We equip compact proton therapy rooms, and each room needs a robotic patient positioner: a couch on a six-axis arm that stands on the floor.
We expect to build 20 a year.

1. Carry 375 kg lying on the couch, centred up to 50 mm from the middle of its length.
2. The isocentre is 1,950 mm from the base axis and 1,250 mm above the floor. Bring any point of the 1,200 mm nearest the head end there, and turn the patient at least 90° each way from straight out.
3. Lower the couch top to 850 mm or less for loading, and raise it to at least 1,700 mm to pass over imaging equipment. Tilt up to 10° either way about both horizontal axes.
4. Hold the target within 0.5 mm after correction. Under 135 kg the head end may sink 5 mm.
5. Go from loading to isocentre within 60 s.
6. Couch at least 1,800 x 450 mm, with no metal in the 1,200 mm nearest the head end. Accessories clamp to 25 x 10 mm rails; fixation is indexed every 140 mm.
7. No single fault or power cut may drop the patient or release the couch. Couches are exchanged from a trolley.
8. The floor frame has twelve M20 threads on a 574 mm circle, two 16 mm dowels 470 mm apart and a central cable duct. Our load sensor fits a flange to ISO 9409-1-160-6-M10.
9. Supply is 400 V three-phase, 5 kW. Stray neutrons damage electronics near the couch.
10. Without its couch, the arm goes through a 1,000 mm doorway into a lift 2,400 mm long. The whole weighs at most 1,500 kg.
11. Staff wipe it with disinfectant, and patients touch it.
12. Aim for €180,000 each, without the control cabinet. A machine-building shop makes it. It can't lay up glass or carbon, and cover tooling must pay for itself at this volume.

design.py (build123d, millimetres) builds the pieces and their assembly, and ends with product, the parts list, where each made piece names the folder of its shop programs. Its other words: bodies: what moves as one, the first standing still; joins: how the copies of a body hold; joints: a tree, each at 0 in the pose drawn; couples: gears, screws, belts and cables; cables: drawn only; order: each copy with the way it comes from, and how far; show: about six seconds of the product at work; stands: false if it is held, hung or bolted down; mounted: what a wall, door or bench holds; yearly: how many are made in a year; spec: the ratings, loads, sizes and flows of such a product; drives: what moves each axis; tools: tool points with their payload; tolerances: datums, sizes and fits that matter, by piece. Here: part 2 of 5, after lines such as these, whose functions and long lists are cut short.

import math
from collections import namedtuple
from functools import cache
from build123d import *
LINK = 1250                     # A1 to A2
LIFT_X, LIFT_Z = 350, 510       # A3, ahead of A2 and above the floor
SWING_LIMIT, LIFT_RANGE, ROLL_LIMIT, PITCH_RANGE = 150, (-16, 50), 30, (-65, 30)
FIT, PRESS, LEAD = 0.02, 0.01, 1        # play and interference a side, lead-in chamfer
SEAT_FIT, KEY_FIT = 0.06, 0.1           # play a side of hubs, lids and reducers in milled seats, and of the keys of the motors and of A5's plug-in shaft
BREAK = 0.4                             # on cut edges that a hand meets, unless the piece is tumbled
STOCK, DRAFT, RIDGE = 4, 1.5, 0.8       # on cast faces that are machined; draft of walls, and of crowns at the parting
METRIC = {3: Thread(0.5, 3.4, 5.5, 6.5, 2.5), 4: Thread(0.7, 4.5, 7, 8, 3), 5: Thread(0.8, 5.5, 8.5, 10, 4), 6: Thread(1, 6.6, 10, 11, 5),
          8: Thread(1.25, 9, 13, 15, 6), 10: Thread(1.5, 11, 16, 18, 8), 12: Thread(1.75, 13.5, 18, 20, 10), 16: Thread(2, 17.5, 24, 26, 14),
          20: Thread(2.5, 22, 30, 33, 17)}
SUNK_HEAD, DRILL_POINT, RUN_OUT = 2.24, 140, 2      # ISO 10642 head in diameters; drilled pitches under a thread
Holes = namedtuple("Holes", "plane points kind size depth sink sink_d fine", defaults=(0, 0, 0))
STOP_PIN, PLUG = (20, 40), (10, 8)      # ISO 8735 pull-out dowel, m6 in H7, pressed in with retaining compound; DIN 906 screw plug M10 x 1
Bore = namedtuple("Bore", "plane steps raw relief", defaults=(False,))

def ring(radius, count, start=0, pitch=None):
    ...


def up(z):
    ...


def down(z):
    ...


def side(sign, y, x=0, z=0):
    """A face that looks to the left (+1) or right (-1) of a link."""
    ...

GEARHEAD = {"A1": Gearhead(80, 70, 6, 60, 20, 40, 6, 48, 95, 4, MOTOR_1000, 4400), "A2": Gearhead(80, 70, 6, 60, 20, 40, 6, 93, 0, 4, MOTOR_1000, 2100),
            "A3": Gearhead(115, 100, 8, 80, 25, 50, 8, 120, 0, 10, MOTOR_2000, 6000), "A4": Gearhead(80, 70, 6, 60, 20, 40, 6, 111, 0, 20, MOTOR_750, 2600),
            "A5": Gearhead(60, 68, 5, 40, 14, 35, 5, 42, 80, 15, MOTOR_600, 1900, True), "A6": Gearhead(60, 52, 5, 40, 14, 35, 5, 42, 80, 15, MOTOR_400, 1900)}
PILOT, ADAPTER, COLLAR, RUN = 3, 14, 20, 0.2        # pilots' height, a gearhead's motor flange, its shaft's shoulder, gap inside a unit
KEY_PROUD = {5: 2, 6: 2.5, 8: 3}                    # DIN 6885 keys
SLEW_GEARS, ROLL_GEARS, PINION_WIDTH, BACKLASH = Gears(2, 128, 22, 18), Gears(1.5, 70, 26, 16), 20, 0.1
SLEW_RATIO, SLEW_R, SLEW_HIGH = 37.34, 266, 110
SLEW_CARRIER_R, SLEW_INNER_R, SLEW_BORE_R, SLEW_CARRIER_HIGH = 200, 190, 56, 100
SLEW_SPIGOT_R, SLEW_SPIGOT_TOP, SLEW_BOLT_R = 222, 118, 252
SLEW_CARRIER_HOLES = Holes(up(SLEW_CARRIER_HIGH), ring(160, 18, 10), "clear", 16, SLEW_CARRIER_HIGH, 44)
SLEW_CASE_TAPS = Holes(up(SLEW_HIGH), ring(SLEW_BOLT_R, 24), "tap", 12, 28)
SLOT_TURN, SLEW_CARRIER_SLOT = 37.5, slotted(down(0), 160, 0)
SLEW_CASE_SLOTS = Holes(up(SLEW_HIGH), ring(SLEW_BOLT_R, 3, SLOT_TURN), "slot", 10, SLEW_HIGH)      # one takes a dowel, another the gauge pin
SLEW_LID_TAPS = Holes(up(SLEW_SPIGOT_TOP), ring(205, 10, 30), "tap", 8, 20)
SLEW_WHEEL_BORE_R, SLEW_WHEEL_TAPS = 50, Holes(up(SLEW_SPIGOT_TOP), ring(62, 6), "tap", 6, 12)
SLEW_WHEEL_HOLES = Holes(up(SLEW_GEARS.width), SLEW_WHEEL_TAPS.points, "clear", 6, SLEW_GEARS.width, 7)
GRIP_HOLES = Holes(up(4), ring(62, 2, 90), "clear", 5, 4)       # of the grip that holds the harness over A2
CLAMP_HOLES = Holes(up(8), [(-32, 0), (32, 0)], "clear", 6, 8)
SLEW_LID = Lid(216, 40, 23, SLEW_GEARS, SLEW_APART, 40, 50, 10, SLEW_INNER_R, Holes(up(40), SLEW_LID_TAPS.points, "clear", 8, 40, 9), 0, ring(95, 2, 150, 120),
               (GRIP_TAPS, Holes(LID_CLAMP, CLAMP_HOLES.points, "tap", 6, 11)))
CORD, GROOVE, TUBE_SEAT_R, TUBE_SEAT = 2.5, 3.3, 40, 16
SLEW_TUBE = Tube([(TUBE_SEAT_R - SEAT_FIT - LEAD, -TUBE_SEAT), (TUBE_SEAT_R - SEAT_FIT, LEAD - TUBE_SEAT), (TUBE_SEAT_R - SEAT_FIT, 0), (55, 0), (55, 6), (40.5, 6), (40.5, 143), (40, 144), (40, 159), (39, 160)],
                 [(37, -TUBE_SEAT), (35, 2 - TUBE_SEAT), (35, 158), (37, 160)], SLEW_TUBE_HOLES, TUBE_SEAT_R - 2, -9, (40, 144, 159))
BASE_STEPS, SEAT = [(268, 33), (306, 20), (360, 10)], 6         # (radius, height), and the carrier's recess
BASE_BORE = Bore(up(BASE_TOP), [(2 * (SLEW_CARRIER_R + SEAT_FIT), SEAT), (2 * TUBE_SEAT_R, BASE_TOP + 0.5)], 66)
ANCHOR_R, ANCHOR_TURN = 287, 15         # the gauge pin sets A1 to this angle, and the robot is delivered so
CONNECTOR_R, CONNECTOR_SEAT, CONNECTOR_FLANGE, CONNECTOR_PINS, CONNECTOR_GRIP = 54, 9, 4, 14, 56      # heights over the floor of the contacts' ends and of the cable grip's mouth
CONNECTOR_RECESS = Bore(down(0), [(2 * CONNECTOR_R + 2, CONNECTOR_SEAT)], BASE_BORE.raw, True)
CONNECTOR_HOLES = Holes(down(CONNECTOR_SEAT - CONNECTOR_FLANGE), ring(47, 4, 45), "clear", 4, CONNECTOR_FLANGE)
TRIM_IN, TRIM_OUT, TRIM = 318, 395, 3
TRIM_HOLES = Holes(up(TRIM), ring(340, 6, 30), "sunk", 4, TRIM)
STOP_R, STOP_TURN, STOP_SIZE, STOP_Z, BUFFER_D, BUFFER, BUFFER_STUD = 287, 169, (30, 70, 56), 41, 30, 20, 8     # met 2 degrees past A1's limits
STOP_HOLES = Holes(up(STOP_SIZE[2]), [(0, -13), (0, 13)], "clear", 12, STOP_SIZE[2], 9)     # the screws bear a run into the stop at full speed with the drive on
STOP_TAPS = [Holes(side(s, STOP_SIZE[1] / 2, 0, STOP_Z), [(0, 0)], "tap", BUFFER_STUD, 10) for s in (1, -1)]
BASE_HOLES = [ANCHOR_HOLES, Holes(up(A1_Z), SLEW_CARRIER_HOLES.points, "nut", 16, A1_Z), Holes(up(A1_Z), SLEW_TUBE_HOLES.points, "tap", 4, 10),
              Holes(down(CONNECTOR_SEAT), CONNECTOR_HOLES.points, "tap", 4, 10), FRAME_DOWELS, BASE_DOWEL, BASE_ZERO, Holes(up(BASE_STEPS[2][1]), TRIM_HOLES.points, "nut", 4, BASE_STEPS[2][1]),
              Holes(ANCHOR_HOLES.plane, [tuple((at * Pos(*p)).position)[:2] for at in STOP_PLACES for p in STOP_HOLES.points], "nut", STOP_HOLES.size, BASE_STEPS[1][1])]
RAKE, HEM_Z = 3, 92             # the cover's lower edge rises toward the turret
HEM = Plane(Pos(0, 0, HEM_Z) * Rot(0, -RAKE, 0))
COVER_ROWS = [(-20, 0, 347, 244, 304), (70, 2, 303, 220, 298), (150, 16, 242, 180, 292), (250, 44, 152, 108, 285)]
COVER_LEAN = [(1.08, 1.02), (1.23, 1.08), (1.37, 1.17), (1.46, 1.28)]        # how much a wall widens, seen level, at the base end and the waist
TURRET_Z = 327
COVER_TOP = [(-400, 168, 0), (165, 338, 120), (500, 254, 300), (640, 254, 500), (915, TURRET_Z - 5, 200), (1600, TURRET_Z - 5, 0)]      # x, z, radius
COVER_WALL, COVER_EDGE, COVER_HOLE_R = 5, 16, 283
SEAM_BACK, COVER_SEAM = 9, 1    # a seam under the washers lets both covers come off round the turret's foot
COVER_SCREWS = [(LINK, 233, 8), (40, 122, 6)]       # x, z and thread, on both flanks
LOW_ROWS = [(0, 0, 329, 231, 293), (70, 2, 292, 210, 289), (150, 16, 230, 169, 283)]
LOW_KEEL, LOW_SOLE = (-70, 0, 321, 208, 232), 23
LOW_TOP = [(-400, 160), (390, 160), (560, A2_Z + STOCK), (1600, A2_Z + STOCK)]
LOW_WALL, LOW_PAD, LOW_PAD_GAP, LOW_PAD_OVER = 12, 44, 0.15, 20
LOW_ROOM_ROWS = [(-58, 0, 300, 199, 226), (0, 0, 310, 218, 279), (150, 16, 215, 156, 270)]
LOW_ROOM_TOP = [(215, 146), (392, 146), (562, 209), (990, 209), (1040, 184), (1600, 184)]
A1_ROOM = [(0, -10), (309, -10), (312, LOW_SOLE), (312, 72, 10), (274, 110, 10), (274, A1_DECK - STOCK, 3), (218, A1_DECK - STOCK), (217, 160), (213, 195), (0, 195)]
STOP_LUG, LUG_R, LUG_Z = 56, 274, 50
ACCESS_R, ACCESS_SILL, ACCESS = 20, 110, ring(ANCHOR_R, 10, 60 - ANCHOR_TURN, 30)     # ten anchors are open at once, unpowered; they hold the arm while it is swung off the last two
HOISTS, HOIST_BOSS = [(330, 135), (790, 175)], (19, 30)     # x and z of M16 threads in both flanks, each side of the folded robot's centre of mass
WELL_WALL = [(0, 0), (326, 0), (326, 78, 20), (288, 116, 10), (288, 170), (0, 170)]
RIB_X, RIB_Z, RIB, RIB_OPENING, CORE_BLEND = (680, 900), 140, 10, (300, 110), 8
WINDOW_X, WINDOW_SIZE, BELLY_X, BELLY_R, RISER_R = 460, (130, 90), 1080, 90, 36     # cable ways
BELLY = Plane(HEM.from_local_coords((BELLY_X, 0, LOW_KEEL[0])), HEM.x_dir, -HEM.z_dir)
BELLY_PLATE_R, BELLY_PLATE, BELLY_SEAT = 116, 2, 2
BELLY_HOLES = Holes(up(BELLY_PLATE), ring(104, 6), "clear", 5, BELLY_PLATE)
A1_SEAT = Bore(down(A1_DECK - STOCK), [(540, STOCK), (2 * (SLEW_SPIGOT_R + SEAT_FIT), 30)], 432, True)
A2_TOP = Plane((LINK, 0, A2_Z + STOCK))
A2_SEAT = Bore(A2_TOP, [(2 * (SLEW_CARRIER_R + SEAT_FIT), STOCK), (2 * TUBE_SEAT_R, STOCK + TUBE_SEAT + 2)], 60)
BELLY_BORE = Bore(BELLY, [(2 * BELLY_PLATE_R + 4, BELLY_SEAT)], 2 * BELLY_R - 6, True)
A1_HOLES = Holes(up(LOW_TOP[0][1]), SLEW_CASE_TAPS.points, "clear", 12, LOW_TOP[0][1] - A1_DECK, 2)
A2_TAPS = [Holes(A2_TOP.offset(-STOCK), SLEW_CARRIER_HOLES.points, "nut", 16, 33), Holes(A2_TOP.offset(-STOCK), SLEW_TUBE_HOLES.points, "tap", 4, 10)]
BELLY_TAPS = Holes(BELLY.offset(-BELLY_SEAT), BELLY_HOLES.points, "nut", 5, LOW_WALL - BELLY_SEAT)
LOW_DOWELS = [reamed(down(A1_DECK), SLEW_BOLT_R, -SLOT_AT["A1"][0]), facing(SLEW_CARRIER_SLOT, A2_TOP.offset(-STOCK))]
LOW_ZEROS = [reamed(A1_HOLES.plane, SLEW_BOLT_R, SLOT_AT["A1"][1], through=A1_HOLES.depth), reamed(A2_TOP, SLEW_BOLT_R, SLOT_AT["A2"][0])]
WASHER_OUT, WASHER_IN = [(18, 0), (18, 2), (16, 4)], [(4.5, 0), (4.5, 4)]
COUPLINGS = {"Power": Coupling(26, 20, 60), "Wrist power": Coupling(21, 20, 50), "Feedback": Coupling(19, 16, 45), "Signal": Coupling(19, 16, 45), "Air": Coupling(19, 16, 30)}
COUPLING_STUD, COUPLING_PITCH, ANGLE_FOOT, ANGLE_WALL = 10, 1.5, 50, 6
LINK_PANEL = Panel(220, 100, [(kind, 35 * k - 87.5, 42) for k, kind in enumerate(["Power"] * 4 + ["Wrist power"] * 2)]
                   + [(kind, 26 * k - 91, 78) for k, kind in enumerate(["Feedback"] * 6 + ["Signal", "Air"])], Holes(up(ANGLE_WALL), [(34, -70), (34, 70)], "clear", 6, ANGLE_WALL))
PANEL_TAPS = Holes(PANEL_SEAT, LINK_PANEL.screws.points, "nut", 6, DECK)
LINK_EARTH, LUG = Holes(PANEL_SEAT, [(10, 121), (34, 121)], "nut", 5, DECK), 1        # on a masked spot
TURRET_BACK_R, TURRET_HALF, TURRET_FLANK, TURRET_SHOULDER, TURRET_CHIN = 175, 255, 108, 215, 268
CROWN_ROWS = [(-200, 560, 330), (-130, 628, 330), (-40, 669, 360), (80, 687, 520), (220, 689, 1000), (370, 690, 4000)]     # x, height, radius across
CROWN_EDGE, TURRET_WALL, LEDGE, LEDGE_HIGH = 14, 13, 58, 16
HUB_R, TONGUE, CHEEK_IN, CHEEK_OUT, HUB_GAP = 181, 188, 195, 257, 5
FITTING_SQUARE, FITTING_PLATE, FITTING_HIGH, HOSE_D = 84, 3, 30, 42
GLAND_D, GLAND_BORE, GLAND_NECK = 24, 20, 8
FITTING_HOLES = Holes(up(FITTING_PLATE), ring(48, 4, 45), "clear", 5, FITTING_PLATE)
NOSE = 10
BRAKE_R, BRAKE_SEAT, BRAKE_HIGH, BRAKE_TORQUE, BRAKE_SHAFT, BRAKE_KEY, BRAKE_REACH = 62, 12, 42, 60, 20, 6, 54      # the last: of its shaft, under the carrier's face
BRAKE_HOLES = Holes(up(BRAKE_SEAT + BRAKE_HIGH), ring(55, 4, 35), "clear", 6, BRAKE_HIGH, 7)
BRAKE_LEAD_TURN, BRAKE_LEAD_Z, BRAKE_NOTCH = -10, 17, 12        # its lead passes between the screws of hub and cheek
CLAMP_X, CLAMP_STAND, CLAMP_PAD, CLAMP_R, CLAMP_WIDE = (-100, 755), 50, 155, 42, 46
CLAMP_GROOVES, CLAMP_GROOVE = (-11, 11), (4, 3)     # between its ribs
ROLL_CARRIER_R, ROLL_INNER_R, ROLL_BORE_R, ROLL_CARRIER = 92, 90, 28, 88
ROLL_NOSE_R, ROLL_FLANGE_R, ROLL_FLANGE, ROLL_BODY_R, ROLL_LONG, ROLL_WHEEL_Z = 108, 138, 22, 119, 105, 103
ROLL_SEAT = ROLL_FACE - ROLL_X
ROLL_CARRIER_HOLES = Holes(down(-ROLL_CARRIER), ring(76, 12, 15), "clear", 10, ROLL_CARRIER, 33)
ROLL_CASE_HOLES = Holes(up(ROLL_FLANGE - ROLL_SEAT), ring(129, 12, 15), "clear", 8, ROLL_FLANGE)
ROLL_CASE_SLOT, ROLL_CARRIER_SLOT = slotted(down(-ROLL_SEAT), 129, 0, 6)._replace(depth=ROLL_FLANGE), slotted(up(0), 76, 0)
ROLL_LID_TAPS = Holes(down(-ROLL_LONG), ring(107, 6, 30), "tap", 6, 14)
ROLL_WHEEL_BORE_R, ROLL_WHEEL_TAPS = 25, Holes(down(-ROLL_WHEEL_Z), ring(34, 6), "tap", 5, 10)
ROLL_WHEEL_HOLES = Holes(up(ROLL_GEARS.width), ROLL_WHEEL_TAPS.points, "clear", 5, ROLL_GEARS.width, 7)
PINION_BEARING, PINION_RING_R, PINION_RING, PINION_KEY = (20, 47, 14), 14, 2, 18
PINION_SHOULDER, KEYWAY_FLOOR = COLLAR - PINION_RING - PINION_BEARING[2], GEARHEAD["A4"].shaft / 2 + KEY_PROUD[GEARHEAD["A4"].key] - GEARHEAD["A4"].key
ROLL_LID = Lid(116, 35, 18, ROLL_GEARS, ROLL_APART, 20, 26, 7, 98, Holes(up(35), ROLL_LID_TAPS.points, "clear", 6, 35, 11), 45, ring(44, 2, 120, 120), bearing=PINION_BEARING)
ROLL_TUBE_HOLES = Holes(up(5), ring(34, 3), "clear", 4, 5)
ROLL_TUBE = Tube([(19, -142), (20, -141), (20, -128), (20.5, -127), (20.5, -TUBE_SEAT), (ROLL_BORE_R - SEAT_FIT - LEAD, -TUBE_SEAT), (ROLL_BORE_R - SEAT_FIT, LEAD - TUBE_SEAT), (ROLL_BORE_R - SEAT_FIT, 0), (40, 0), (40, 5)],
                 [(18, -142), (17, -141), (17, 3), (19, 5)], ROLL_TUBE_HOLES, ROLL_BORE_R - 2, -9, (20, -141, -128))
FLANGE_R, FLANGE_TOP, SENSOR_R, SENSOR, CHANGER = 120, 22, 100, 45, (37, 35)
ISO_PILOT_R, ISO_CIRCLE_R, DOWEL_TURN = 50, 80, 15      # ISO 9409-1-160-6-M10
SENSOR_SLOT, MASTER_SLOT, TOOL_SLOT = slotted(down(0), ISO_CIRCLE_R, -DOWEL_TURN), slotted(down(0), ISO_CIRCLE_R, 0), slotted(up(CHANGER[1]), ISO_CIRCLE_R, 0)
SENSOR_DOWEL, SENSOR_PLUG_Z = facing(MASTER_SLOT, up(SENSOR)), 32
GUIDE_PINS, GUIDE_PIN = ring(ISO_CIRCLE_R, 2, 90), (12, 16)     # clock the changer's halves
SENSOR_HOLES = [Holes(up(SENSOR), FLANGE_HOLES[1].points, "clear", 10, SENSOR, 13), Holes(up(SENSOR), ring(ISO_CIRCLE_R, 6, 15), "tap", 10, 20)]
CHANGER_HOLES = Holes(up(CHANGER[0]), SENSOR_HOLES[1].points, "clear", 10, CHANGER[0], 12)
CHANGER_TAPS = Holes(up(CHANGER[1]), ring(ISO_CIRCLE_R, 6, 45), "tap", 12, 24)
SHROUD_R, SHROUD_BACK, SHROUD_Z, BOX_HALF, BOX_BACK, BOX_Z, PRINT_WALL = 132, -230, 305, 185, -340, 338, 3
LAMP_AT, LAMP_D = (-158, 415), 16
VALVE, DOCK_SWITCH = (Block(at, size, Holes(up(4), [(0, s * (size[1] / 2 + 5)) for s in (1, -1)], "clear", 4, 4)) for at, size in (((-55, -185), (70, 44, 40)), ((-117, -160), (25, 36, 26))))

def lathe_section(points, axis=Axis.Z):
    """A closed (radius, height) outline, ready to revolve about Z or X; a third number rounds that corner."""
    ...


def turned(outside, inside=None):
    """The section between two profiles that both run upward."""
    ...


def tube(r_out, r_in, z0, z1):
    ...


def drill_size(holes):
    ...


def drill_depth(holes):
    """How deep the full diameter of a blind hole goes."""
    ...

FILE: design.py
def hole_outline(holes):
    r, point = drill_size(holes) / 2, math.tan(math.radians(90 - DRILL_POINT / 2))
    if holes.kind == "tap":
        wall = [(holes.size / 2, 0), (holes.size / 2, holes.depth), (r, holes.depth), (r, drill_depth(holes)), (0, drill_depth(holes) + r * point)]
    elif holes.kind == "ream":
        wall = [(r, 0), (r, holes.depth), (r - 0.1, holes.depth), (r - 0.1, drill_depth(holes)), (0, drill_depth(holes) + (r - 0.1) * point)]
    else:
        r = holes.size / 2 if holes.kind == "nut" else r
        wall = [(r, 0)]
        if holes.kind == "sunk":
            wall = [(SUNK_HEAD * holes.size / 2, 0), (r, SUNK_HEAD * holes.size / 2 - r)]
        elif holes.sink:
            wide = (holes.sink_d or METRIC[holes.size].counterbore) / 2
            wall = [(wide, 0), (wide, holes.sink), (r, holes.sink)]
        wall += [(r, holes.depth + 0.02), (0, holes.depth + 0.02)]
    return [(0, 0.02), (wall[0][0], 0.02)] + [(x, -z) for x, z in wall]


def slot_outlines(holes):
    with BuildSketch(holes.plane) as slots:
        with Locations([Pos(x, y) * Rot(0, 0, math.degrees(math.atan2(y, x))) for x, y in holes.points]):
            SlotOverall(holes.size + 2, holes.size + 2 * FIT)
    return slots.sketch


def drill(*patterns):
    """Cuts hole patterns into the piece that is being built."""
    for holes in patterns:
        if holes.kind == "slot":
            extrude(slot_outlines(holes), -holes.depth, mode=Mode.SUBTRACT)
            continue
        tool = Solid.revolve(lathe_section(hole_outline(holes)).face(), 360, Axis.Z)
        add([tool.moved(holes.plane.location * Pos(*p)) for p in holes.points], mode=Mode.SUBTRACT)


def bore(*bores):
    """Cuts stepped bores into the piece that is being built."""
    for plane, steps, _, relief in bores:
        wall, top = [(0, 0.02)], -0.02
        for k, (d, floor) in enumerate(steps):
            wall += [(d / 2 + LEAD, -top), (d / 2, -top - LEAD)] if k or not relief else [(d / 2, -top)]
            wall, top = wall + [(d / 2, -floor)], floor
        revolve(plane.location * lathe_section(wall + [(0, -top)]), Axis(plane.origin, plane.z_dir), mode=Mode.SUBTRACT)


def creases(part):
    """The edges at which two faces meet at more than 30 degrees."""
    sides = {}
    for face in part.faces():
        for edge in face.edges():
            sides.setdefault(edge, []).append(face.normal_at(edge @ 0.5))
    return [edge for edge, normals in sides.items() if normals[0].get_angle(normals[-1]) > 30]


def keyed(d, key, play=0, beside=None):
    """A shaft's section with its DIN 6885 key toward +x; with play, and room beside the key, the hub's bore."""
    with BuildSketch() as section:
        Circle(d / 2 + play)
        Rectangle(d / 2 + KEY_PROUD[key] + (0.3 if play else 0), key + 2 * (beside or play), align=(Align.MIN, Align.CENTER))
    return section.sketch


def toothed(module, teeth):
    """An involute spur gear's outline, with a tooth on +x."""
    pitch, angle = module * teeth / 2, math.radians(20)
    base, tip, root = pitch * math.cos(angle), pitch + module, pitch - 1.25 * module
    involute = lambda r: math.tan(a := math.acos(min(base / r, 1))) - a
    half = lambda r: (math.pi * module - BACKLASH) / 4 / pitch + involute(pitch) - involute(r)
    at = lambda r, a: (r * math.cos(a), r * math.sin(a))
    start = max(base, root)
    radii = [start + (tip - start) * k / 4 for k in range(5)]
    with BuildLine() as tooth:
        for s in (1, -1):
            Spline(*[at(r, s * half(r)) for r in radii])
            if root < base:
                Line(at(root, s * half(root)), at(base, s * half(base)))
        ThreePointArc(at(tip, -half(tip)), (tip, 0), at(tip, half(tip)))
        ThreePointArc(at(root, half(root)), at(root, math.pi / teeth), at(root, 2 * math.pi / teeth - half(root)))
    return Face(Wire([edge.rotate(Axis.Z, 360 * k / teeth) for k in range(teeth) for edge in tooth.edges()]))


# ================================================================ standard parts
@cache
def make_cap_screw(size, length):
    m = METRIC[size]
    with BuildPart() as screw:
        revolve(turned([(size / 2 - 0.4, -length), (size / 2, 0.4 - length), (size / 2, 0), (m.head / 2, 0), (m.head / 2, 0.9 * size), (m.head / 2 - 0.1 * size, size)]))
        with BuildSketch(up(size)):
            RegularPolygon(m.key / 2, 6, major_radius=False)
        extrude(amount=-0.55 * size, mode=Mode.SUBTRACT)
    return screw.part


@cache
def make_sunk_screw(size, length):
    with BuildPart() as screw:
        revolve(turned([(size / 2 - 0.4, -length), (size / 2, 0.4 - length), (size / 2, (1 - SUNK_HEAD) * size / 2), (SUNK_HEAD * size / 2, 0)]))
        with BuildSketch():
            RegularPolygon(0.3 * size, 6, major_radius=False)
        extrude(amount=-0.44 * size, mode=Mode.SUBTRACT)
    return screw.part


@cache
def make_button_screw(size, length):
    head, high = {5: (9.5, 2.75), 6: (10.5, 3.3), 8: (14, 4.4)}[size]
    with BuildPart() as screw:
        revolve(turned([(size / 2 - 0.4, -length), (size / 2, 0.4 - length), (size / 2, 0), (head / 2, 0), (head / 2, 0.15 * high), (0.45 * head, 0.4 * high), (0.21 * head, high)]))
        with BuildSketch(up(high)):
            RegularPolygon(0.3 * size, 6, major_radius=False)
        extrude(amount=-0.6 * high, mode=Mode.SUBTRACT)
    return screw.part


@cache
def make_tapping_screw():
    with BuildPart() as screw:
        revolve(turned([(0.5, -25), (2.4, -21.2), (2.4, 0), (4.55, 0), (4.55, 2.3), (3.05, 4)]))
    return screw.part


@cache
def make_nut():
    with BuildPart() as nut:
        with BuildSketch():
            RegularPolygon(4, 6, major_radius=False)
            Circle(2.5, mode=Mode.SUBTRACT)
        extrude(amount=4.7)
        revolve(turned([(3.75, 4.7), (3.2, 6.2)], [(2.5, 4.7), (2.5, 6.2)]))
    return nut.part


@cache
def make_ring(r_out, r_in, high):
    """A washer or a shaft seal."""
    with BuildPart() as part:
        revolve(tube(r_out, r_in, 0, high))
    return part.part


@cache
def make_dowel(d, length):
    with BuildPart() as pin:
        revolve(turned([(0.4 * d, 0), (d / 2, 0.1 * d), (d / 2, length - 0.1 * d), (0.4 * d, length)]))
    return pin.part


@cache
def make_stop_pin():
    r, length = STOP_PIN[0] / 2 + PRESS, STOP_PIN[1]
    with BuildPart() as pin:
        revolve(turned([(r - LEAD, 0), (r, LEAD), (r, length - LEAD), (r - LEAD, length)]))
        drill(Holes(up(length), [(0, 0)], "tap", 10, 18))
    return pin.part


@cache
def make_screw_plug():
    d, length = PLUG
    with BuildPart() as plug:
        revolve(turned([(d / 2 - 0.4, -length), (d / 2, 0.4 - length), (d / 2, 0)]))
        with BuildSketch():
            RegularPolygon(d / 4, 6, major_radius=False)
        extrude(amount=-length / 2, mode=Mode.SUBTRACT)
    return plug.part


@cache
def make_o_ring(r_in):
    with BuildPart() as o_ring:
        Torus(r_in + CORD / 2, CORD / 2)
    return o_ring.part


def standoff_tap(size, length):
    return Holes(up(length), [(0, 0)], "tap", size, 1.6 * size + 2)


@cache
def make_standoff(size, length):
    with BuildPart() as post:
        with BuildSketch():
            RegularPolygon(METRIC[size].head / 2, 6, major_radius=False)
        extrude(amount=length)
        Cylinder(size / 2, 1.6 * size, align=(Align.CENTER, Align.CENTER, Align.MAX))
        drill(standoff_tap(size, length))
    return post.part


@cache
def make_bearing_ring(sizes, outer):
    r_in, r_out, wide = sizes[0] / 2, sizes[1] / 2, sizes[2]
    step, middle = (r_out - r_in) / 4, (r_out + r_in) / 2
    edge, land, race, gap = (r_out, r_out - step, middle + RUN / 2, RUN) if outer else (r_in, r_in + step, middle - RUN / 2, 0)
    half = [(edge, 0), (land, 0), (land, 1), (race, 1), (race, wide / 4 - gap), (r_out - step + gap, wide / 4 - gap)]
    with BuildPart() as part:
        revolve(lathe_section(half + [(r, wide - z) for r, z in half[::-1]]))
    return part.part


@cache
def make_buffer(d):
    with BuildPart() as buffer:
        revolve(turned([(BUFFER_STUD / 2, -BUFFER_STUD), (BUFFER_STUD / 2, 0), (d / 2, 0), (d / 2, BUFFER - 2), (d / 2 - 2, BUFFER)]))
    return buffer.part


# ================================================================ bought motors, gearheads and reducers; output face at z = 0
def motor_holes(m):
    return Holes(up(0), ring(m.circle / 2, 4, 45), "clear", m.screw, m.flange)


def motor_square(m, relieved=False):
    with BuildSketch() as section:
        Rectangle(m.square, m.square)
        Circle(m.circle / 2 + m.screw + 1, mode=Mode.INTERSECT)
        if relieved:
            with PolarLocations(m.circle / 2 - m.screw - 1, 4, 45):
                Rectangle(m.square, m.square, align=(Align.MIN, Align.CENTER), mode=Mode.SUBTRACT)
    return section.sketch


def motor_socket(m, which, rear):
    """Where the power (+1) or feedback (-1) cable enters, from the motor's front or rear."""
    return (m.square / 2 + m.socket / 2, which * 0.7 * m.socket, -m.stator + (0 if rear else 24))


@cache
def make_motor_stator(m):
    with BuildPart() as stator:
        extrude(motor_square(m), -m.flange)
        extrude(motor_square(m, True), -m.stator)
        Cylinder(m.pilot / 2 - FIT, 2 * PILOT)
        for which in (1, -1):
            with Locations(motor_socket(m, which, True)):
                Box(m.socket + 2, 1.2 * m.socket, 24, align=(Align.CENTER, Align.CENTER, Align.MIN))
        revolve(turned([(m.shaft / 2 + RUN, -m.stator), (m.shaft / 2 + RUN, 10 - m.stator), (0.29 * m.square + 0.5, 10 - m.stator), (0.29 * m.square + 0.5, -14),
                        (m.shaft / 2 + RUN, -14), (m.shaft / 2 + RUN, PILOT)]), mode=Mode.SUBTRACT)
        drill(motor_holes(m))
    return stator.part


@cache
def make_motor_rotor(m):
    tail, core = -m.stator - m.brake - m.encoder / 2, 0.29 * m.square
    with BuildPart() as rotor:
        revolve(turned([(4, tail), (4, -m.stator - m.brake + 2), (m.shaft / 2, -m.stator - m.brake + 2), (m.shaft / 2, 10 + RUN - m.stator), (core, 10 + RUN - m.stator),
                        (core, -14 - RUN), (m.shaft / 2, -14 - RUN), (m.shaft / 2, m.reach)]))
        extrude(Pos(0, 0, 8) * keyed(m.shaft, m.key), m.reach - 8)
    return rotor.part


@cache
def make_motor_brake(m):
    with BuildPart() as brake:
        extrude(Pos(0, 0, -m.stator) * motor_square(m, True), -m.brake)
        Cylinder(m.shaft / 2 + RUN, 2 * (m.stator + m.brake), mode=Mode.SUBTRACT)
    return brake.part


@cache
def make_motor_encoder(m):
    top, r = -m.stator - m.brake, m.circle / 2 - m.screw - 5
    with BuildPart() as encoder:
        revolve(turned([(r - 3, top - m.encoder), (r, top - m.encoder + 3), (r, top)], [(0, top - m.encoder), (0, top - m.encoder / 2 - 1), (4 + RUN, top - m.encoder / 2 - 1), (4 + RUN, top)]))
    return encoder.part


def motor_on(g):
    """The motor's place on its gearhead."""
    return Pos(g.arm, 0, -g.length) * Rot(0, -90, 0) if g.arm else Pos(0, 0, -g.length)


def gearhead_taps(g):
    return [Holes(up(0), ring(g.circle / 2, 4, 45), "tap", g.screw, 10)] * (not g.hollow) + [
        Holes(Plane(motor_on(g) * Rot(180, 0, 0)), ring(g.motor.circle / 2, 4, 45), "tap", g.motor.screw, 10)]


def gearhead_back(g):
    return -g.length - (g.motor.square / 2 if g.arm else 0)


def through_holes(g, keeper=0):
    """Of a hollow gearhead, and of the keeper on its back."""
    return Holes(down(gearhead_back(g) - keeper), ring(g.circle / 2, 4, 45), "clear", g.screw, keeper or -gearhead_back(g))


def gearhead_profiles(g, play=0):
    """The output, with its planet carrier, from the output face, and the input from the motor's; with play, their rooms."""
    r, hub, carrier, sun = g.shaft / 2 + 3 + play, g.motor.shaft / 2 + 6, 0.36 * g.d + play, g.motor.reach + 4
    sleeve = [(hub + play, 0 if play else 6), (hub + play, 14 - play), (hub + 4 + play, 14 - play), (hub + 4 + play, 22 + play), (hub + play, 22 + play)]
    if g.arm:
        bevel, back, toe = g.d / 4, hub - g.length + 2 - play, 0.8 if g.hollow else 0.6
        output = [(0, toe * hub - g.length - play), (toe * bevel + play, toe * hub - g.length - play), (bevel + play, hub - g.length - play), (bevel + play, back), (carrier, back)]
        sleeve += [(hub + play, g.arm - bevel - 0.5 + play), (toe * hub + play, g.arm - toe * bevel - 0.5 + play)]
        if g.hollow:
            r, end = toe * bevel + play, gearhead_back(g) + (0 if play else LEAD)
            output[:1] = [(0, end), (r, end)]
    else:
        output = [(0, sun + RUN - g.length), (hub + RUN, sun + RUN - g.length), (hub + RUN, sun - 3 - g.length - play), (carrier, sun - 3 - g.length - play)]
        sleeve += [(hub + play, sun + play)]
    return output + [(carrier, play - 16), (r, play - 16)], sleeve


def keeper_outline(g):
    with BuildSketch() as outline:
        RectangleRounded(g.d, g.d, 5)
    return outline.sketch


@cache
def make_gearhead_case(g):
    m, (output, sleeve) = g.motor, gearhead_profiles(g, RUN)
    with BuildPart() as case:
        revolve(turned([(g.d / 2, gearhead_back(g)), (g.d / 2, 0), (g.pilot / 2 - FIT, 0), (g.pilot / 2 - FIT, PILOT)]))
        if g.hollow:
            extrude(keeper_outline(g), gearhead_back(g))
        extrude(motor_on(g) * motor_square(m), ADAPTER)
        with Locations(motor_on(g)):
            if g.arm:
                Cylinder(m.square / 2 - 4, g.arm, align=(Align.CENTER, Align.CENTER, Align.MIN))
            Cylinder(m.pilot / 2, 2 * PILOT + 1, mode=Mode.SUBTRACT)
        revolve(motor_on(g) * turned(sleeve), Axis(motor_on(g)), mode=Mode.SUBTRACT)
        revolve(lathe_section(output + [(output[-1][0], PILOT), (0, PILOT)]), mode=Mode.SUBTRACT)
        drill(*gearhead_taps(g), *[through_holes(g)] * g.hollow)
    return case.part


@cache
def make_gearhead_input(g):
    with BuildPart() as part:
        revolve(turned(gearhead_profiles(g)[1]))
        extrude(keyed(g.motor.shaft, g.motor.key, FIT, KEY_FIT), g.motor.reach + 1, mode=Mode.SUBTRACT)
    return part.part


def shaft_tap(g):
    return Holes(up(g.reach - 0.5), [(0, 0)], "tap", 8, 18)


def output_section(g, collar):
    r = g.shaft / 2
    return lathe_section(gearhead_profiles(g)[0] + [(r + 3, collar), (r, collar), (r, g.reach - 0.5), (0, g.reach - 0.5)])


@cache
def make_gearhead_output(g, collar):
    with BuildPart() as shaft:
        revolve(output_section(g, collar))
        extrude(Pos(0, 0, collar) * keyed(g.shaft, g.key), g.reach - collar - 2)
        if collar == COLLAR:
            drill(shaft_tap(g))
    return shaft.part


def make_slotted_output(g):
    """Its key is loose, so that the pinion's bearing can slide on first."""
    with BuildPart() as shaft:
        revolve(output_section(g, PINION_SHOULDER))
        with BuildSketch(Plane.YZ.offset(KEYWAY_FLOOR)):
            SlotCenterPoint((0, g.reach), (0, COLLAR), g.key)
        extrude(amount=g.key, mode=Mode.SUBTRACT)
        drill(shaft_tap(g))
    return shaft.part


def make_pinion_key(g):
    with BuildPart() as key:
        Box(g.key, g.key, PINION_KEY, align=(Align.MIN, Align.CENTER, Align.MIN))
    return key.part


def make_hollow_output(g):
    outline = gearhead_profiles(g)[0]
    with BuildPart() as sleeve:
        revolve(lathe_section(outline + [(outline[-1][0], PILOT), (0, PILOT)]))
        extrude(Pos(0, 0, PILOT) * keyed(g.shaft, g.key, FIT, KEY_FIT), gearhead_back(g) - PILOT, mode=Mode.SUBTRACT)
    return sleeve.part


def pulling_tap(g):
    return Holes(down(gearhead_back(g) + LEAD / 2), [(0, 0)], "tap", 5, 12)


def make_plug_in_shaft(g):
    r, tail, tip = g.shaft / 2, gearhead_back(g) + LEAD / 2, g.reach + LEAD / 2
    with BuildPart() as shaft:
        revolve(turned([(r - LEAD, tail), (r, tail + LEAD), (r, tip - LEAD), (r - LEAD, tip)]))
        extrude(Pos(0, 0, tail + 20) * keyed(g.shaft, g.key), tip - tail - 22)
        drill(pulling_tap(g))
    return shaft.part


def make_reducer_case(r):
    seat, rear = -NOSE - r.flange, -r.length
    with BuildPart() as case:
        revolve(turned([(r.body_r - LEAD, rear), (r.body_r, rear + LEAD), (r.body_r, seat), (r.flange_r, seat), (r.flange_r, -NOSE - LEAD), (r.flange_r - LEAD, -NOSE)],
                       [(r.inner_r + RUN, rear), (r.inner_r + RUN, -NOSE)]))
        drill(r.bolts, r.rear, r.case_slot)
    return case.part


def make_reducer_carrier(r):
    shaft = r.gearhead.shaft / 2 + 8 + RUN
    way_r = BRAKE_SHAFT / 2 + 5 if r.through else 0
    with BuildPart() as carrier:
        revolve(turned([(r.inner_r, 8 - r.length), (r.inner_r, 1 - NOSE), (r.carrier_r, 1 - NOSE), (r.carrier_r, 0)],
                       [(shaft, 8 - r.length), (shaft, -20), (way_r, -20), (way_r, -6), (r.pilot_r, -6), (r.pilot_r, 0)]))
        drill(r.taps, r.carrier_slot)
        with BuildSketch(up(-6)):       # its own plugs to fill and to drain the grease, which the hub's bore leaves open
            with PolarLocations(28 if r.through else 11, 2):
                RegularPolygon(2.5, 6, major_radius=False)
        extrude(amount=-4, mode=Mode.SUBTRACT)
    return carrier.part


def make_reducer_input(r):
    g = r.gearhead
    with BuildPart() as sun:
        revolve(turned([(g.shaft / 2 + 8, RUN - r.length), (g.shaft / 2 + 8, -20 - RUN)]))
        if r.through:
            extrude(keyed(BRAKE_SHAFT, BRAKE_KEY, FIT), -BRAKE_REACH - 2, mode=Mode.SUBTRACT)
        extrude(Pos(0, 0, -r.length - r.plate) * keyed(g.shaft, g.key, FIT, KEY_FIT if g.hollow else FIT), g.reach + 1, mode=Mode.SUBTRACT)
    return sun.part


@cache
def make_slew_case():
    with BuildPart() as case:
        revolve(turned([(SLEW_R, 8), (SLEW_R, SLEW_HIGH), (SLEW_SPIGOT_R, SLEW_HIGH), (SLEW_SPIGOT_R, SLEW_SPIGOT_TOP - LEAD), (SLEW_SPIGOT_R - LEAD, SLEW_SPIGOT_TOP)],
                       [(SLEW_INNER_R + RUN, 8), (SLEW_INNER_R + RUN, SLEW_CARRIER_HIGH + 1), (SLEW_INNER_R, SLEW_CARRIER_HIGH + 1), (SLEW_INNER_R, SLEW_SPIGOT_TOP)]))
        drill(SLEW_CASE_TAPS, SLEW_LID_TAPS, SLEW_CASE_SLOTS)
    return case.part


@cache
def make_slew_carrier():
    with BuildPart() as carrier:
        revolve(turned([(SLEW_CARRIER_R - LEAD, 0), (SLEW_CARRIER_R, LEAD), (SLEW_CARRIER_R, 7), (SLEW_INNER_R, 7), (SLEW_INNER_R, SLEW_CARRIER_HIGH)],
                       [(SLEW_BORE_R, 0), (SLEW_BORE_R, 60 - RUN), (72 + RUN, 60 - RUN), (72 + RUN, 80 + RUN), (SLEW_BORE_R, 80 + RUN), (SLEW_BORE_R, SLEW_CARRIER_HIGH)]))
        drill(SLEW_CARRIER_HOLES, SLEW_CARRIER_SLOT)
    return carrier.part


@cache
def make_slew_input():
    flange, top = SLEW_CARRIER_HIGH + 1, SLEW_SPIGOT_TOP
    with BuildPart() as sleeve:
        revolve(turned([(72, 60), (72, 80), (SLEW_BORE_R - RUN, 80), (SLEW_BORE_R - RUN, flange), (72, flange), (72, top), (SLEW_WHEEL_BORE_R - FIT, top), (SLEW_WHEEL_BORE_R - FIT, top + 6)],
                       [(42, 60), (42, top + 6)]))
        drill(SLEW_WHEEL_TAPS)
    return sleeve.part


def make_roll_case():
    with BuildPart() as case:
        revolve(turned([(ROLL_BODY_R - LEAD, -ROLL_LONG), (ROLL_BODY_R, LEAD - ROLL_LONG), (ROLL_BODY_R, -ROLL_SEAT), (ROLL_FLANGE_R, -ROLL_SEAT), (ROLL_FLANGE_R, ROLL_FLANGE - ROLL_SEAT),
                        (ROLL_NOSE_R, ROLL_FLANGE - ROLL_SEAT), (ROLL_NOSE_R, -8)],
                       [(ROLL_LID.spigot_r, -ROLL_LONG), (ROLL_LID.spigot_r, -ROLL_CARRIER), (ROLL_INNER_R + RUN, -ROLL_CARRIER), (ROLL_INNER_R + RUN, -8)]))
        drill(ROLL_CASE_HOLES, ROLL_LID_TAPS, ROLL_CASE_SLOT)
    return case.part


ROLL_TUBE_TAPS = Holes(up(0), ROLL_TUBE_HOLES.points, "tap", 4, 10)


def make_roll_carrier():
    with BuildPart() as carrier:
        revolve(turned([(ROLL_INNER_R, -ROLL_CARRIER), (ROLL_INNER_R, -7), (ROLL_CARRIER_R, -7), (ROLL_CARRIER_R, -LEAD), (ROLL_CARRIER_R - LEAD, 0)],
                       [(ROLL_BORE_R, -ROLL_CARRIER), (ROLL_BORE_R, -65 - RUN), (42 + RUN, -65 - RUN), (42 + RUN, RUN - 50), (ROLL_BORE_R, RUN - 50), (ROLL_BORE_R, 0)]))
        drill(ROLL_CARRIER_HOLES, ROLL_TUBE_TAPS, ROLL_CARRIER_SLOT)
    return carrier.part


def make_roll_input():
    pilot, flange = ROLL_WHEEL_BORE_R - FIT, -ROLL_CARRIER - 1
    with BuildPart() as sleeve:
        revolve(turned([(pilot, -ROLL_WHEEL_Z - 5), (pilot, -ROLL_WHEEL_Z), (42, -ROLL_WHEEL_Z), (42, flange), (ROLL_BORE_R - RUN, flange), (ROLL_BORE_R - RUN, -65), (42, -65), (42, -50)],
                       [(21.5, -ROLL_WHEEL_Z - 5), (21.5, -50)]))
        drill(ROLL_WHEEL_TAPS)
    return sleeve.part


# ================================================================ other bought units
@cache
def make_coupling(c):
    """The socket's thread points to -z; the plug, with its locking ring, stands on it."""
    r = c.d / 2
    with BuildPart() as coupling:
        revolve(turned([(c.thread / 2, -COUPLING_STUD), (c.thread / 2, 0), (r + 0.5, 0), (r + 0.5, 4), (r - 2, 4), (r - 2, 8), (r, 8), (r, 22), (r - 1.5, 22), (r - 1.5, c.long - 6), (r - 4, c.long)]))
    return coupling.part


def make_base_connector():
    """The coupling thread looks down; the back shell reaches into the cable tube, and ends in a rubber grip."""
    under, shell, bore_r = CONNECTOR_SEAT - CONNECTOR_FLANGE, TUBE_SEAT_R - 2, HOSE_D / 2 + RUN
    with BuildPart() as connector:
        revolve(turned([(shell, 0.5), (shell, under), (CONNECTOR_R, under), (CONNECTOR_R, CONNECTOR_SEAT), (32, CONNECTOR_SEAT), (32, CONNECTOR_GRIP - 14), (29, CONNECTOR_GRIP - 12), (29, CONNECTOR_GRIP)],
                       [(shell - 3, 0.5), (shell - 3, CONNECTOR_SEAT - 1), (0, CONNECTOR_SEAT - 1), (0, CONNECTOR_GRIP)]))
        revolve(turned([(bore_r, CONNECTOR_PINS), (bore_r, CONNECTOR_GRIP - 3), (bore_r + 3, CONNECTOR_GRIP)]), mode=Mode.SUBTRACT)
        drill(CONNECTOR_HOLES)
    return connector.part


@cache
def make_fitting_flange():
    with BuildPart() as flange:
        with BuildSketch():
            RectangleRounded(FITTING_SQUARE, FITTING_SQUARE, 6)
            Circle(GLAND_D / 2, mode=Mode.SUBTRACT)
        extrude(amount=FITTING_PLATE)
        drill(FITTING_HOLES)
    return flange.part


@cache
def make_hose_fitting():
    """Its gland's neck lines the hole that the cables pass."""
    neck = GLAND_D / 2 - RUN
    with BuildPart() as fitting:
        revolve(turned([(neck, -GLAND_NECK), (neck, FITTING_PLATE), (25, FITTING_PLATE), (25, FITTING_HIGH - 10), (41, FITTING_HIGH - 10), (41, FITTING_HIGH - 5), (26, FITTING_HIGH)],
                       [(GLAND_BORE / 2, -GLAND_NECK), (GLAND_BORE / 2, 10), (HOSE_D / 2 + RUN, 10), (HOSE_D / 2 + RUN, FITTING_HIGH)]))
    return fitting.part


@cache
def make_hose_clamp():
    """The hose runs along y."""
    with BuildPart() as clamp:
        with BuildSketch(Plane.XZ):
            with Locations((0, CLAMP_STAND)):
                Circle(CLAMP_R)
            Rectangle(2 * CLAMP_R, CLAMP_STAND, align=(Align.CENTER, Align.MIN))
            with Locations((0, CLAMP_STAND)):
                Rectangle(2 * CLAMP_R + 16, 16)
                Circle(HOSE_D / 2 + RUN, mode=Mode.SUBTRACT)
        extrude(amount=CLAMP_WIDE / 2, both=True)
        chamfer(clamp.edges().filter_by(GeomType.CIRCLE).filter_by(lambda e: e.radius > HOSE_D / 2 + 1), 3)
        with BuildSketch(*[Plane.XZ.offset(y) for y in CLAMP_GROOVES]):
            with Locations((0, CLAMP_STAND + 8)):
                Rectangle(2 * CLAMP_R + 2, CLAMP_R, align=(Align.CENTER, Align.MIN))
            with Locations((0, CLAMP_STAND)):
                Circle(CLAMP_R - CLAMP_GROOVE[1], mode=Mode.SUBTRACT)
        extrude(amount=CLAMP_GROOVE[0] / 2, both=True, mode=Mode.SUBTRACT)
        drill(CLAMP_HOLES._replace(plane=up(CLAMP_STAND + CLAMP_R), depth=CLAMP_STAND + CLAMP_R, sink=CLAMP_STAND + CLAMP_R - 8))
    return clamp.part


def make_harness_grip():
    with BuildPart() as grip:
        with BuildSketch():
            SlotOverall(150, 60, rotation=90)
        extrude(amount=GRIP_HOLES.depth)
        Cylinder(30, 20, align=(Align.CENTER, Align.CENTER, Align.MIN))
        Cylinder(HOSE_D / 2 + RUN, 50, mode=Mode.SUBTRACT)
        drill(GRIP_HOLES)
    return grip.part


def brake_rotor(gap=0, clear=0):
    """The armature on its shaft, which the reducer's input carries; with an air gap and a radial clearance, its room in the case."""
    r, rim, low = BRAKE_SHAFT / 2 + 4 + clear, BRAKE_R - 19 + clear, BRAKE_SEAT + 8
    return [(r, BRAKE_SEAT - gap), (r, low - gap), (rim, low - gap), (rim, low + 8 + gap), (r, low + 8 + gap), (r, BRAKE_SEAT + BRAKE_HIGH - 6 + gap)]

def make_safety_brake_case():
    with BuildPart() as case:
        revolve(turned([(BRAKE_R - SEAT_FIT - LEAD, BRAKE_SEAT), (BRAKE_R - SEAT_FIT, BRAKE_SEAT + LEAD), (BRAKE_R - SEAT_FIT, BRAKE_SEAT + BRAKE_HIGH)]))
        revolve(turned(brake_rotor(RUN, 2)), mode=Mode.SUBTRACT)
        with Locations(Rot(0, 0, BRAKE_LEAD_TURN) * Pos(BRAKE_R, 0, BRAKE_SEAT)):       # the recess in which its lead rises to the plug
            Box(30, BRAKE_NOTCH, 2 * BRAKE_HIGH - 8, mode=Mode.SUBTRACT)
        drill(BRAKE_HOLES)
    return case.part


def make_safety_brake_rotor():
    with BuildPart() as rotor:
        revolve(turned([(BRAKE_SHAFT / 2 - LEAD, -BRAKE_REACH), (BRAKE_SHAFT / 2, LEAD - BRAKE_REACH), (BRAKE_SHAFT / 2, BRAKE_SEAT)] + brake_rotor()))
        extrude(Pos(0, 0, 2 - BRAKE_REACH) * keyed(BRAKE_SHAFT, BRAKE_KEY), BRAKE_REACH - 24)
    return rotor.part


def make_force_sensor():
    with BuildPart() as sensor:
        revolve(turned([(ISO_PILOT_R - FIT - LEAD, -6), (ISO_PILOT_R - FIT, LEAD - 6), (ISO_PILOT_R - FIT, 0), (SENSOR_R, 0), (SENSOR_R, SENSOR)],
                       [(20, -6), (20, SENSOR - 8), (ISO_PILOT_R, SENSOR - 8), (ISO_PILOT_R, SENSOR)]))
        with Locations((0, -SENSOR_R, SENSOR_PLUG_Z)):
            Box(20, 24, 20)
        drill(*SENSOR_HOLES, SENSOR_SLOT, SENSOR_DOWEL)
    return sensor.part


def make_changer_master():
    with BuildPart() as master:
        revolve(turned([(ISO_PILOT_R - FIT - LEAD, -6), (ISO_PILOT_R - FIT, LEAD - 6), (ISO_PILOT_R - FIT, 0), (SENSOR_R, 0), (SENSOR_R, CHANGER[0]), (45, CHANGER[0]), (45, CHANGER[0] + 20), (40, CHANGER[0] + 26)]))
        with Locations((0, -SENSOR_R, CHANGER[0] / 2)):
            Box(40, 24, 24)
        with Locations([(x, y, CHANGER[0]) for x, y in GUIDE_PINS]):
            Cylinder(GUIDE_PIN[0] / 2, GUIDE_PIN[1], align=(Align.CENTER, Align.CENTER, Align.MIN))
        drill(CHANGER_HOLES, MASTER_SLOT)
    return master.part


def make_changer_tool():
    with BuildPart() as tool:
        revolve(turned([(SENSOR_R, 0), (SENSOR_R, CHANGER[1]), (ISO_PILOT_R - FIT, CHANGER[1]), (ISO_PILOT_R - FIT, CHANGER[1] + 4), (ISO_PILOT_R - FIT - LEAD, CHANGER[1] + 5)],
                       [(45 + FIT, 0), (45 + FIT, 28), (0, 28), (0, CHANGER[1] + 5)]))
        drill(CHANGER_TAPS, Holes(up(CHANGER[1]), CHANGER_HOLES.points, "plain", 18, CHANGER[1]), TOOL_SLOT, Holes(down(0), GUIDE_PINS, "plain", GUIDE_PIN[0] + 2 * FIT, GUIDE_PIN[1] + 2))
    return tool.part


def footed(block):
    with BuildPart() as unit:
        Box(*block.size, align=(Align.CENTER, Align.CENTER, Align.MIN))
        Box(12, block.size[1] + 20, block.holes.depth, align=(Align.CENTER, Align.CENTER, Align.MIN))
        drill(block.holes)
    return unit.part


def make_release_valve():
    return footed(VALVE)


def make_dock_switch():
    return footed(DOCK_SWITCH)


@cache
def make_earth_lug():
    """Its barrel looks to -y."""
    with BuildPart() as lug:
        with BuildSketch():
            Circle(5)
            Rectangle(4, 10, align=(Align.CENTER, Align.MAX))
            Circle(2.65, mode=Mode.SUBTRACT)
        extrude(amount=LUG)
        with BuildSketch(side(-1, 8, 0, 2.8)):
            Circle(2.8)
        extrude(amount=10)
    return lug.part


def make_lamp():
    with BuildPart() as lamp:
        revolve(turned([(LAMP_D / 2, -22), (LAMP_D / 2, -PRINT_WALL - 2), (LAMP_D / 2 + 0.6, -PRINT_WALL), (LAMP_D / 2, -PRINT_WALL), (LAMP_D / 2, 0), (11, 0), (11, 2), (7, 6)]))
    return lamp.part


# ================================================================ base and the two slewing drives
def make_base_plate():
    with BuildPart() as plate:
        for radius, high in BASE_STEPS:
            Cylinder(radius, high, align=(Align.CENTER, Align.CENTER, Align.MIN))
        bore(BASE_BORE, CONNECTOR_RECESS)
        drill(*BASE_HOLES)
    return plate.part


def make_trim_ring():
    with BuildPart() as trim:
        revolve(tube(TRIM_OUT, TRIM_IN, 0, TRIM))
        chamfer(trim.edges().filter_by(GeomType.CIRCLE), BREAK)
        drill(TRIM_HOLES)
    return trim.part


@cache
def make_stop_block():
    with BuildPart() as block:
        Box(*STOP_SIZE, align=(Align.CENTER, Align.CENTER, Align.MIN))
        drill(STOP_HOLES, *STOP_TAPS)
    return block.part


def turned_piece(outside, inside=None, *holes):
    with BuildPart() as piece:
        revolve(turned(outside, inside))
        drill(*holes)
    return piece.part


def cable_tube(t):
    with BuildPart() as piece:
        revolve(turned(t.outside, t.inside))
        revolve(tube(t.groove_r + 3, t.groove_r, t.groove_z, t.groove_z + GROOVE), mode=Mode.SUBTRACT)
        drill(t.holes)
    return piece.part


@cache
def make_slew_tube():
    return cable_tube(SLEW_TUBE)


def make_roll_tube():
    return cable_tube(ROLL_TUBE)


def gear_bore(r, wide):
    return [(r + LEAD / 2, 0), (r, LEAD / 2), (r, wide - LEAD / 2), (r + LEAD / 2, wide)]


def gear_wheel(gears, bore_r, holes):
    with BuildPart() as wheel:
        extrude(toothed(gears.module, gears.wheel), gears.width, dir=(0, 0, 1))
        revolve(turned(gear_bore(bore_r, gears.width)), mode=Mode.SUBTRACT)
        drill(holes)
    return wheel.part


def gear_pinion(gears, g):
    with BuildPart() as pinion:
        extrude(toothed(gears.module, gears.pinion), PINION_WIDTH, dir=(0, 0, 1))
        revolve(turned(gear_bore(g.shaft / 2 + FIT / 2, PINION_WIDTH)), mode=Mode.SUBTRACT)
        extrude(keyed(g.shaft, g.key, FIT / 2), PINION_WIDTH, mode=Mode.SUBTRACT)
    return pinion.part


@cache
def make_slew_wheel():
    return gear_wheel(SLEW_GEARS, SLEW_WHEEL_BORE_R, SLEW_WHEEL_HOLES)


@cache
def make_slew_pinion():
    return gear_pinion(SLEW_GEARS, GEARHEAD["A1"])


def make_roll_wheel():
    return gear_wheel(ROLL_GEARS, ROLL_WHEEL_BORE_R, ROLL_WHEEL_HOLES)


def make_roll_pinion():
    return gear_pinion(ROLL_GEARS, GEARHEAD["A4"])


def lid_features(lid):
    """A gear lid's two pockets, its seal and gearhead seats, and the gearhead's screw holes. Its grease and liquid gasket are not drawn."""
    g, gears = GEARHEAD["A1"], lid.gears
    pilot, passage = (g.pilot + 2 * SEAT_FIT, lid.bearing[1] + FIT) if lid.bearing else (g.pilot, 2 * COLLAR)
    pockets = [Bore(down(-PILOT), [(gears.module * (gears.wheel + 2) + 8, lid.pocket + PILOT)], 0, True),
               Bore(Plane((lid.apart, 0, -PILOT), (1, 0, 0), (0, 0, -1)), [(g.circle + 13, lid.pocket + PILOT)], 0, True)]
    seats = [Bore(up(lid.high), [(2 * lid.seal_r - 0.04, lid.seal_high), (2 * lid.tube_r + 4, lid.high - lid.pocket + 1)], 0),
             Bore(Plane((lid.apart, 0, lid.high)), [(pilot, PILOT + 1), (passage, lid.high - lid.pocket + 1)], 0)]
    holes = Holes(down(lid.pocket), [(lid.apart + x, y) for x, y in ring(g.circle / 2, 4, lid.turn)], "clear", g.screw, lid.high - lid.pocket, 9)
    return pockets, seats, holes


def lid_ports(lid):
    """One to press grease in, one to let the old out."""
    return Holes(up(lid.high), lid.ports, "nut", PLUG[0], lid.high - lid.pocket, fine=1)


def gear_lid(lid):
    pockets, seats, holes = lid_features(lid)
    with BuildPart() as part:
        revolve(turned([(lid.spigot_r - SEAT_FIT, -PILOT), (lid.spigot_r - SEAT_FIT, 0), (lid.r, 0), (lid.r, lid.high)]))
        bore(*pockets, *seats)
        drill(lid.screws, holes, lid_ports(lid), *lid.taps)
    return part.part


@cache
def make_slew_lid():
    return gear_lid(SLEW_LID)


def make_roll_lid():
    return gear_lid(ROLL_LID)


# ================================================================ low link
def waisted(high, back, rear, waist, front):
    """The link's outline at a height over the hem: two round ends and hollow flanks that are tangent to both."""
    ends = Vector(back, 0), Vector(LINK / math.cos(math.radians(RAKE)) + high * math.tan(math.radians(RAKE)), 0)
    run = lambda flank, r: math.sqrt((r - waist) * (2 * flank + r + waist))
    low, top = 100, 1e5
    while top - low > 1e-7:
        flank = (low + top) / 2
        low, top = (flank, top) if run(flank, rear) + run(flank, front) < ends[1].X - back else (low, flank)
    centre = Vector(back + run(flank, rear), flank + waist)
    a, b = (end + (centre - end).normalized() * r for end, r in zip(ends, (rear, front)))
    with BuildSketch(HEM.offset(high)) as outline:
        with BuildLine():
            ThreePointArc((a.X, -a.Y), (back - rear, 0), a)
            ThreePointArc(a, (centre.X, waist), b)
            ThreePointArc(b, (ends[1].X + front, 0), (b.X, -b.Y))
            ThreePointArc((b.X, -b.Y), (centre.X, -waist), (a.X, -a.Y))
        make_face()
    return outline.sketch


def under(line, floor=0):
    """All that lies under a line in the side view."""
    with BuildSketch(Plane.XZ) as profile:
        Polygon((line[0][0], floor), (line[-1][0], floor), *[p[:2] for p in line[::-1]], align=None)
    return profile.sketch


@cache
def cover_skin(inset=0):
    with BuildPart() as skin:
        loft([waisted(h, back, rear - inset * lean[0], waist - inset * lean[1], front - inset) for (h, back, rear, waist, front), lean in zip(COVER_ROWS, COVER_LEAN)])
        with BuildSketch(Plane.XZ) as profile:
            add(Plane.XZ.to_local_coords(under(COVER_TOP)))
            for x, _, radius in COVER_TOP[1:-1]:
                fillet([v for v in profile.vertices() if abs(v.X - x) < 1], radius)
            if inset:
                offset(amount=-inset)
        extrude(amount=400, both=True, mode=Mode.INTERSECT)
        across = lambda e: e.geom_type == GeomType.LINE and abs(e.tangent_at(0.5).Y) > 0.999
        fillet([e for e in skin.edges() if HEM.to_local_coords(e).bounding_box().min.Z > 20 and not across(e)], COVER_EDGE - inset)
    return skin.part


def flanks(shape, x, z):
    """A shape's left and right face at a point of the side view."""
    hits = shape.find_intersection_points(Axis((x, 0, z), (0, 1, 0)))
    return [Plane(point, z_dir=normal) for point, normal in (pick(hits, key=lambda hit: hit[0].Y) for pick in (max, min))]


@cache
def cover_screw_faces():
    """The cover's outer face at each of its screws, with the thread."""
    return [(face, size) for x, z, size in COVER_SCREWS for face in flanks(cover_skin(), x, z)]


def cover_holes():
    return [Holes(Plane(HEM.location.inverse() * face.location).offset(1), [(0, 0)], "clear", size, COVER_WALL + 2) for face, size in cover_screw_faces()]


def cover_taps():
    return [Holes(face.offset(1 - COVER_WALL), [(0, 0)], "tap", size, 14) for face, size in cover_screw_faces()]


def cover_parting():
    """Across the link just behind the two big screws, seen from the hem."""
    return Plane.YZ.offset(HEM.to_local_coords(Vector(COVER_SCREWS[0][0], 0, COVER_SCREWS[0][1])).X - SEAM_BACK)


def cover_part(s):
    """The cover behind (-1) or ahead of (+1) its seam, drawn on its hem as it lies on the forming tool."""
    flat = HEM.location.inverse()
    with BuildPart() as cover:
        add(flat * cover_skin())
        add(flat * cover_skin(COVER_WALL), mode=Mode.SUBTRACT)
        split(bisect_by=Plane.XY)
        with Locations(flat * Pos(LINK, 0, TURRET_Z)):
            Cylinder(COVER_HOLE_R, 2 * (5 + COVER_EDGE), mode=Mode.SUBTRACT)
        drill(*cover_holes())
        split(bisect_by=cover_parting().offset(s * COVER_SEAM / 2), keep=Keep.TOP if s > 0 else Keep.BOTTOM)
    return cover.part


def make_link_cover():
    return cover_part(-1)


def make_nose_cover():
    return cover_part(1)


@cache
def low_link_outside():
    with BuildPart() as body:
        loft([waisted(*row) for row in LOW_ROWS])
        extrude(under(LOW_TOP), 400, both=True, mode=Mode.INTERSECT)
        loft([waisted(*LOW_KEEL), waisted(*LOW_ROWS[0])])
        split(bisect_by=up(LOW_SOLE))
        for x, z, _ in COVER_SCREWS:        # pads that the cover is screwed to
            with BuildPart(mode=Mode.PRIVATE) as pads:
                with BuildSketch(HEM):
                    with Locations([(HEM.to_local_coords(Vector(x, 0, z)).X, s * (SLEW_R + 52)) for s in (1, -1)]):
                        Rectangle(LOW_PAD, 96)
                extrude(amount=HEM.to_local_coords(Vector(x, 0, z)).Z + LOW_PAD_OVER, taper=DRAFT)
                add(cover_skin(COVER_WALL + LOW_PAD_GAP), mode=Mode.INTERSECT)
            add(pads.part)
    return body.part


@cache
def hoist_taps():
    return [Holes(face, [(0, 0)], "nut", 16, HOIST_BOSS[1]) for x, z in HOISTS for face in flanks(low_link_outside(), x, z)]


@cache
def low_link_rooms():
    """The well round the A1 reducer, and the hollow of the beam with its three openings."""
    with BuildPart() as well:
        revolve(lathe_section(A1_ROOM))
        with Locations((LUG_R, 0, LUG_Z)):      # meets the buffers
            Box(60, STOP_LUG, 80, align=(Align.MIN, Align.CENTER, Align.MIN), mode=Mode.SUBTRACT)
        with BuildSketch(up(LOW_TOP[0][1] + 25)):
            with Locations(ACCESS):
                Circle(ACCESS_R)
        extrude(amount=-125)
        with BuildSketch(up(ACCESS_SILL)):      # those in the round end open outward, under the cover
            with PolarLocations(ANCHOR_R, len(ACCESS) - 2, 90 - ANCHOR_TURN, 240):
                Rectangle(2 * ACCESS_R, 2 * ACCESS_R, align=(Align.MIN, Align.CENTER))
        extrude(amount=LOW_TOP[0][1] + 25 - ACCESS_SILL)
    with BuildPart() as beam:
        loft([waisted(*row) for row in LOW_ROOM_ROWS], ruled=True)
        extrude(under(LOW_ROOM_TOP), 400, both=True, mode=Mode.INTERSECT)
        revolve(lathe_section(WELL_WALL), mode=Mode.SUBTRACT)
        fillet(creases(beam.part), CORE_BLEND)
        with BuildSketch(*[Plane.YZ.offset(x) for x in RIB_X]):     # two ring ribs
            with Locations((0, RIB_Z)):
                Rectangle(700, 300)
                RectangleRounded(*RIB_OPENING, 45, mode=Mode.SUBTRACT)
        extrude(amount=RIB, mode=Mode.SUBTRACT)
        fillet([e for e in creases(beam.part) if abs(e.center().Y) > RIB_OPENING[0] / 2 + 1 or abs(e.center().Z - RIB_Z) > RIB_OPENING[1] / 2 + 1], CORE_BLEND / 2)
        with Locations(ACCESS[0], ACCESS[-1]):
            Cylinder(ACCESS_R + RIB, 400, mode=Mode.SUBTRACT)
        with Locations([taps.plane for taps in hoist_taps()]):
            Cylinder(*HOIST_BOSS, align=(Align.CENTER, Align.CENTER, Align.MAX), mode=Mode.SUBTRACT)
        with BuildSketch(HEM):
            with Locations((WINDOW_X, 20)):
                RectangleRounded(*WINDOW_SIZE, 30)
        extrude(amount=125, taper=DRAFT)
        with BuildSketch(BELLY.offset(-2 * LOW_WALL)):
            Circle(BELLY_R)
        extrude(amount=2 * LOW_WALL + 30, taper=DRAFT)
        with BuildSketch(A2_TOP.offset(-60)):
            Circle(RISER_R + 4)
        extrude(amount=90, taper=RAKE + DRAFT)
    return well.part, beam.part


def make_low_link():
    with BuildPart() as link:
        add(low_link_outside())
        add(low_link_rooms(), mode=Mode.SUBTRACT)
        bore(A1_SEAT, A2_SEAT, BELLY_BORE)
        drill(A1_HOLES, *A2_TAPS, BELLY_TAPS, PANEL_TAPS, LINK_EARTH, *LOW_DOWELS, *LOW_ZEROS, *hoist_taps(), *cover_taps())
    return link.part


def make_belly_plate():
    return turned_piece([(BELLY_PLATE_R, 0), (BELLY_PLATE_R, BELLY_PLATE)], None, BELLY_HOLES)


@cache
def make_cover_washer():
    return turned_piece(WASHER_OUT, WASHER_IN)


def panel_taps(panel):
    return [Holes(Plane((0, y, z), (0, 1, 0), (-1, 0, 0)), [(0, 0)], "nut", COUPLINGS[kind].thread, ANGLE_WALL, fine=COUPLING_PITCH) for kind, y, z in panel.plugs]


def plug_panel(panel):
    with BuildPart() as angle:
        with BuildSketch(Plane.XZ):
            Rectangle(ANGLE_FOOT, ANGLE_WALL, align=(Align.MIN, Align.MIN))
            Rectangle(ANGLE_WALL, panel.high, align=(Align.MIN, Align.MIN))
        extrude(amount=panel.long / 2, both=True)
        drill(panel.screws, *panel_taps(panel))
    return angle.part


def make_link_panel():
    return plug_panel(LINK_PANEL)


# ================================================================ turret
def turret_plan(plane, inset=0, front=LIFT_X):
    a = math.radians(TURRET_FLANK)
    touch = Vector(math.cos(a), math.sin(a)) * (TURRET_BACK_R - inset)
    half = TURRET_HALF - inset
    shoulder = touch.X + (half - touch.Y) * math.tan(math.pi - a)
    with BuildSketch(plane) as plan:
        with BuildLine():
            ThreePointArc((touch.X, -touch.Y), (inset - TURRET_BACK_R, 0), touch)
            Polyline(touch, (shoulder, half), (2 * LIFT_X, half), (2 * LIFT_X, -half), (shoulder, -half), (touch.X, -touch.Y))
        make_face()
        fillet([v for v in plan.vertices() if abs(v.X - shoulder) < 1], TURRET_SHOULDER - inset)
        Rectangle(2 * front, 4 * TURRET_HALF, mode=Mode.INTERSECT)
    return plan.sketch


def crown_section(x, high, radius, inset):
    slope = math.hypot(1, max(0, -x / 190))
    top, radius, half = high - inset * slope, radius - inset, TURRET_HALF + 20
    edge = top - radius + math.sqrt(radius ** 2 - half ** 2)
    with BuildSketch(Plane.YZ.offset(x)) as section:
        with BuildLine():
            for s in (1, -1):       # the crown falls from the mould's parting
                TangentArc((0, top), (s * half, edge), tangent=(s, -math.tan(math.radians(RIDGE))))
            Polyline((half, edge), (half, 200), (-half, 200), (-half, edge))
        make_face()
    return section.sketch


@cache
def turret_skin(inset=0, floor=TURRET_Z):
    with BuildPart() as skin:
        extrude(turret_plan(up(floor), inset), 450, dir=(0, 0, 1))
        loft([crown_section(*row, inset) for row in CROWN_ROWS], mode=Mode.INTERSECT)
        if inset < CROWN_EDGE - 2:
            fillet([e for e in skin.edges() if e.bounding_box().min.Z > LIFT_Z and e.center().X < LIFT_X - 1 and abs(e.center().Y) > 1], CROWN_EDGE - inset)
    return skin.part


def cheek_room(y):
    """What a cheek of the forearm sweeps beside the tongue; it widens outward."""
    wider = (abs(y) - TONGUE) * math.tan(math.radians(DRAFT))
    r = HUB_R + HUB_GAP + wider
    with BuildSketch(Plane.XZ.offset(-y)) as room:
        with Locations((LIFT_X, LIFT_Z)):
            Circle(r)
        with Locations((TURRET_CHIN - wider, LIFT_Z)):
            Rectangle(400, 500, align=(Align.MIN, Align.CENTER))
        with Locations(Pos(LIFT_X, LIFT_Z) * Rot(0, 0, LIFT_RANGE[1] + 2)):
            Rectangle(400, 2 * r - 1, align=(Align.MIN, Align.CENTER))
    return room.sketch
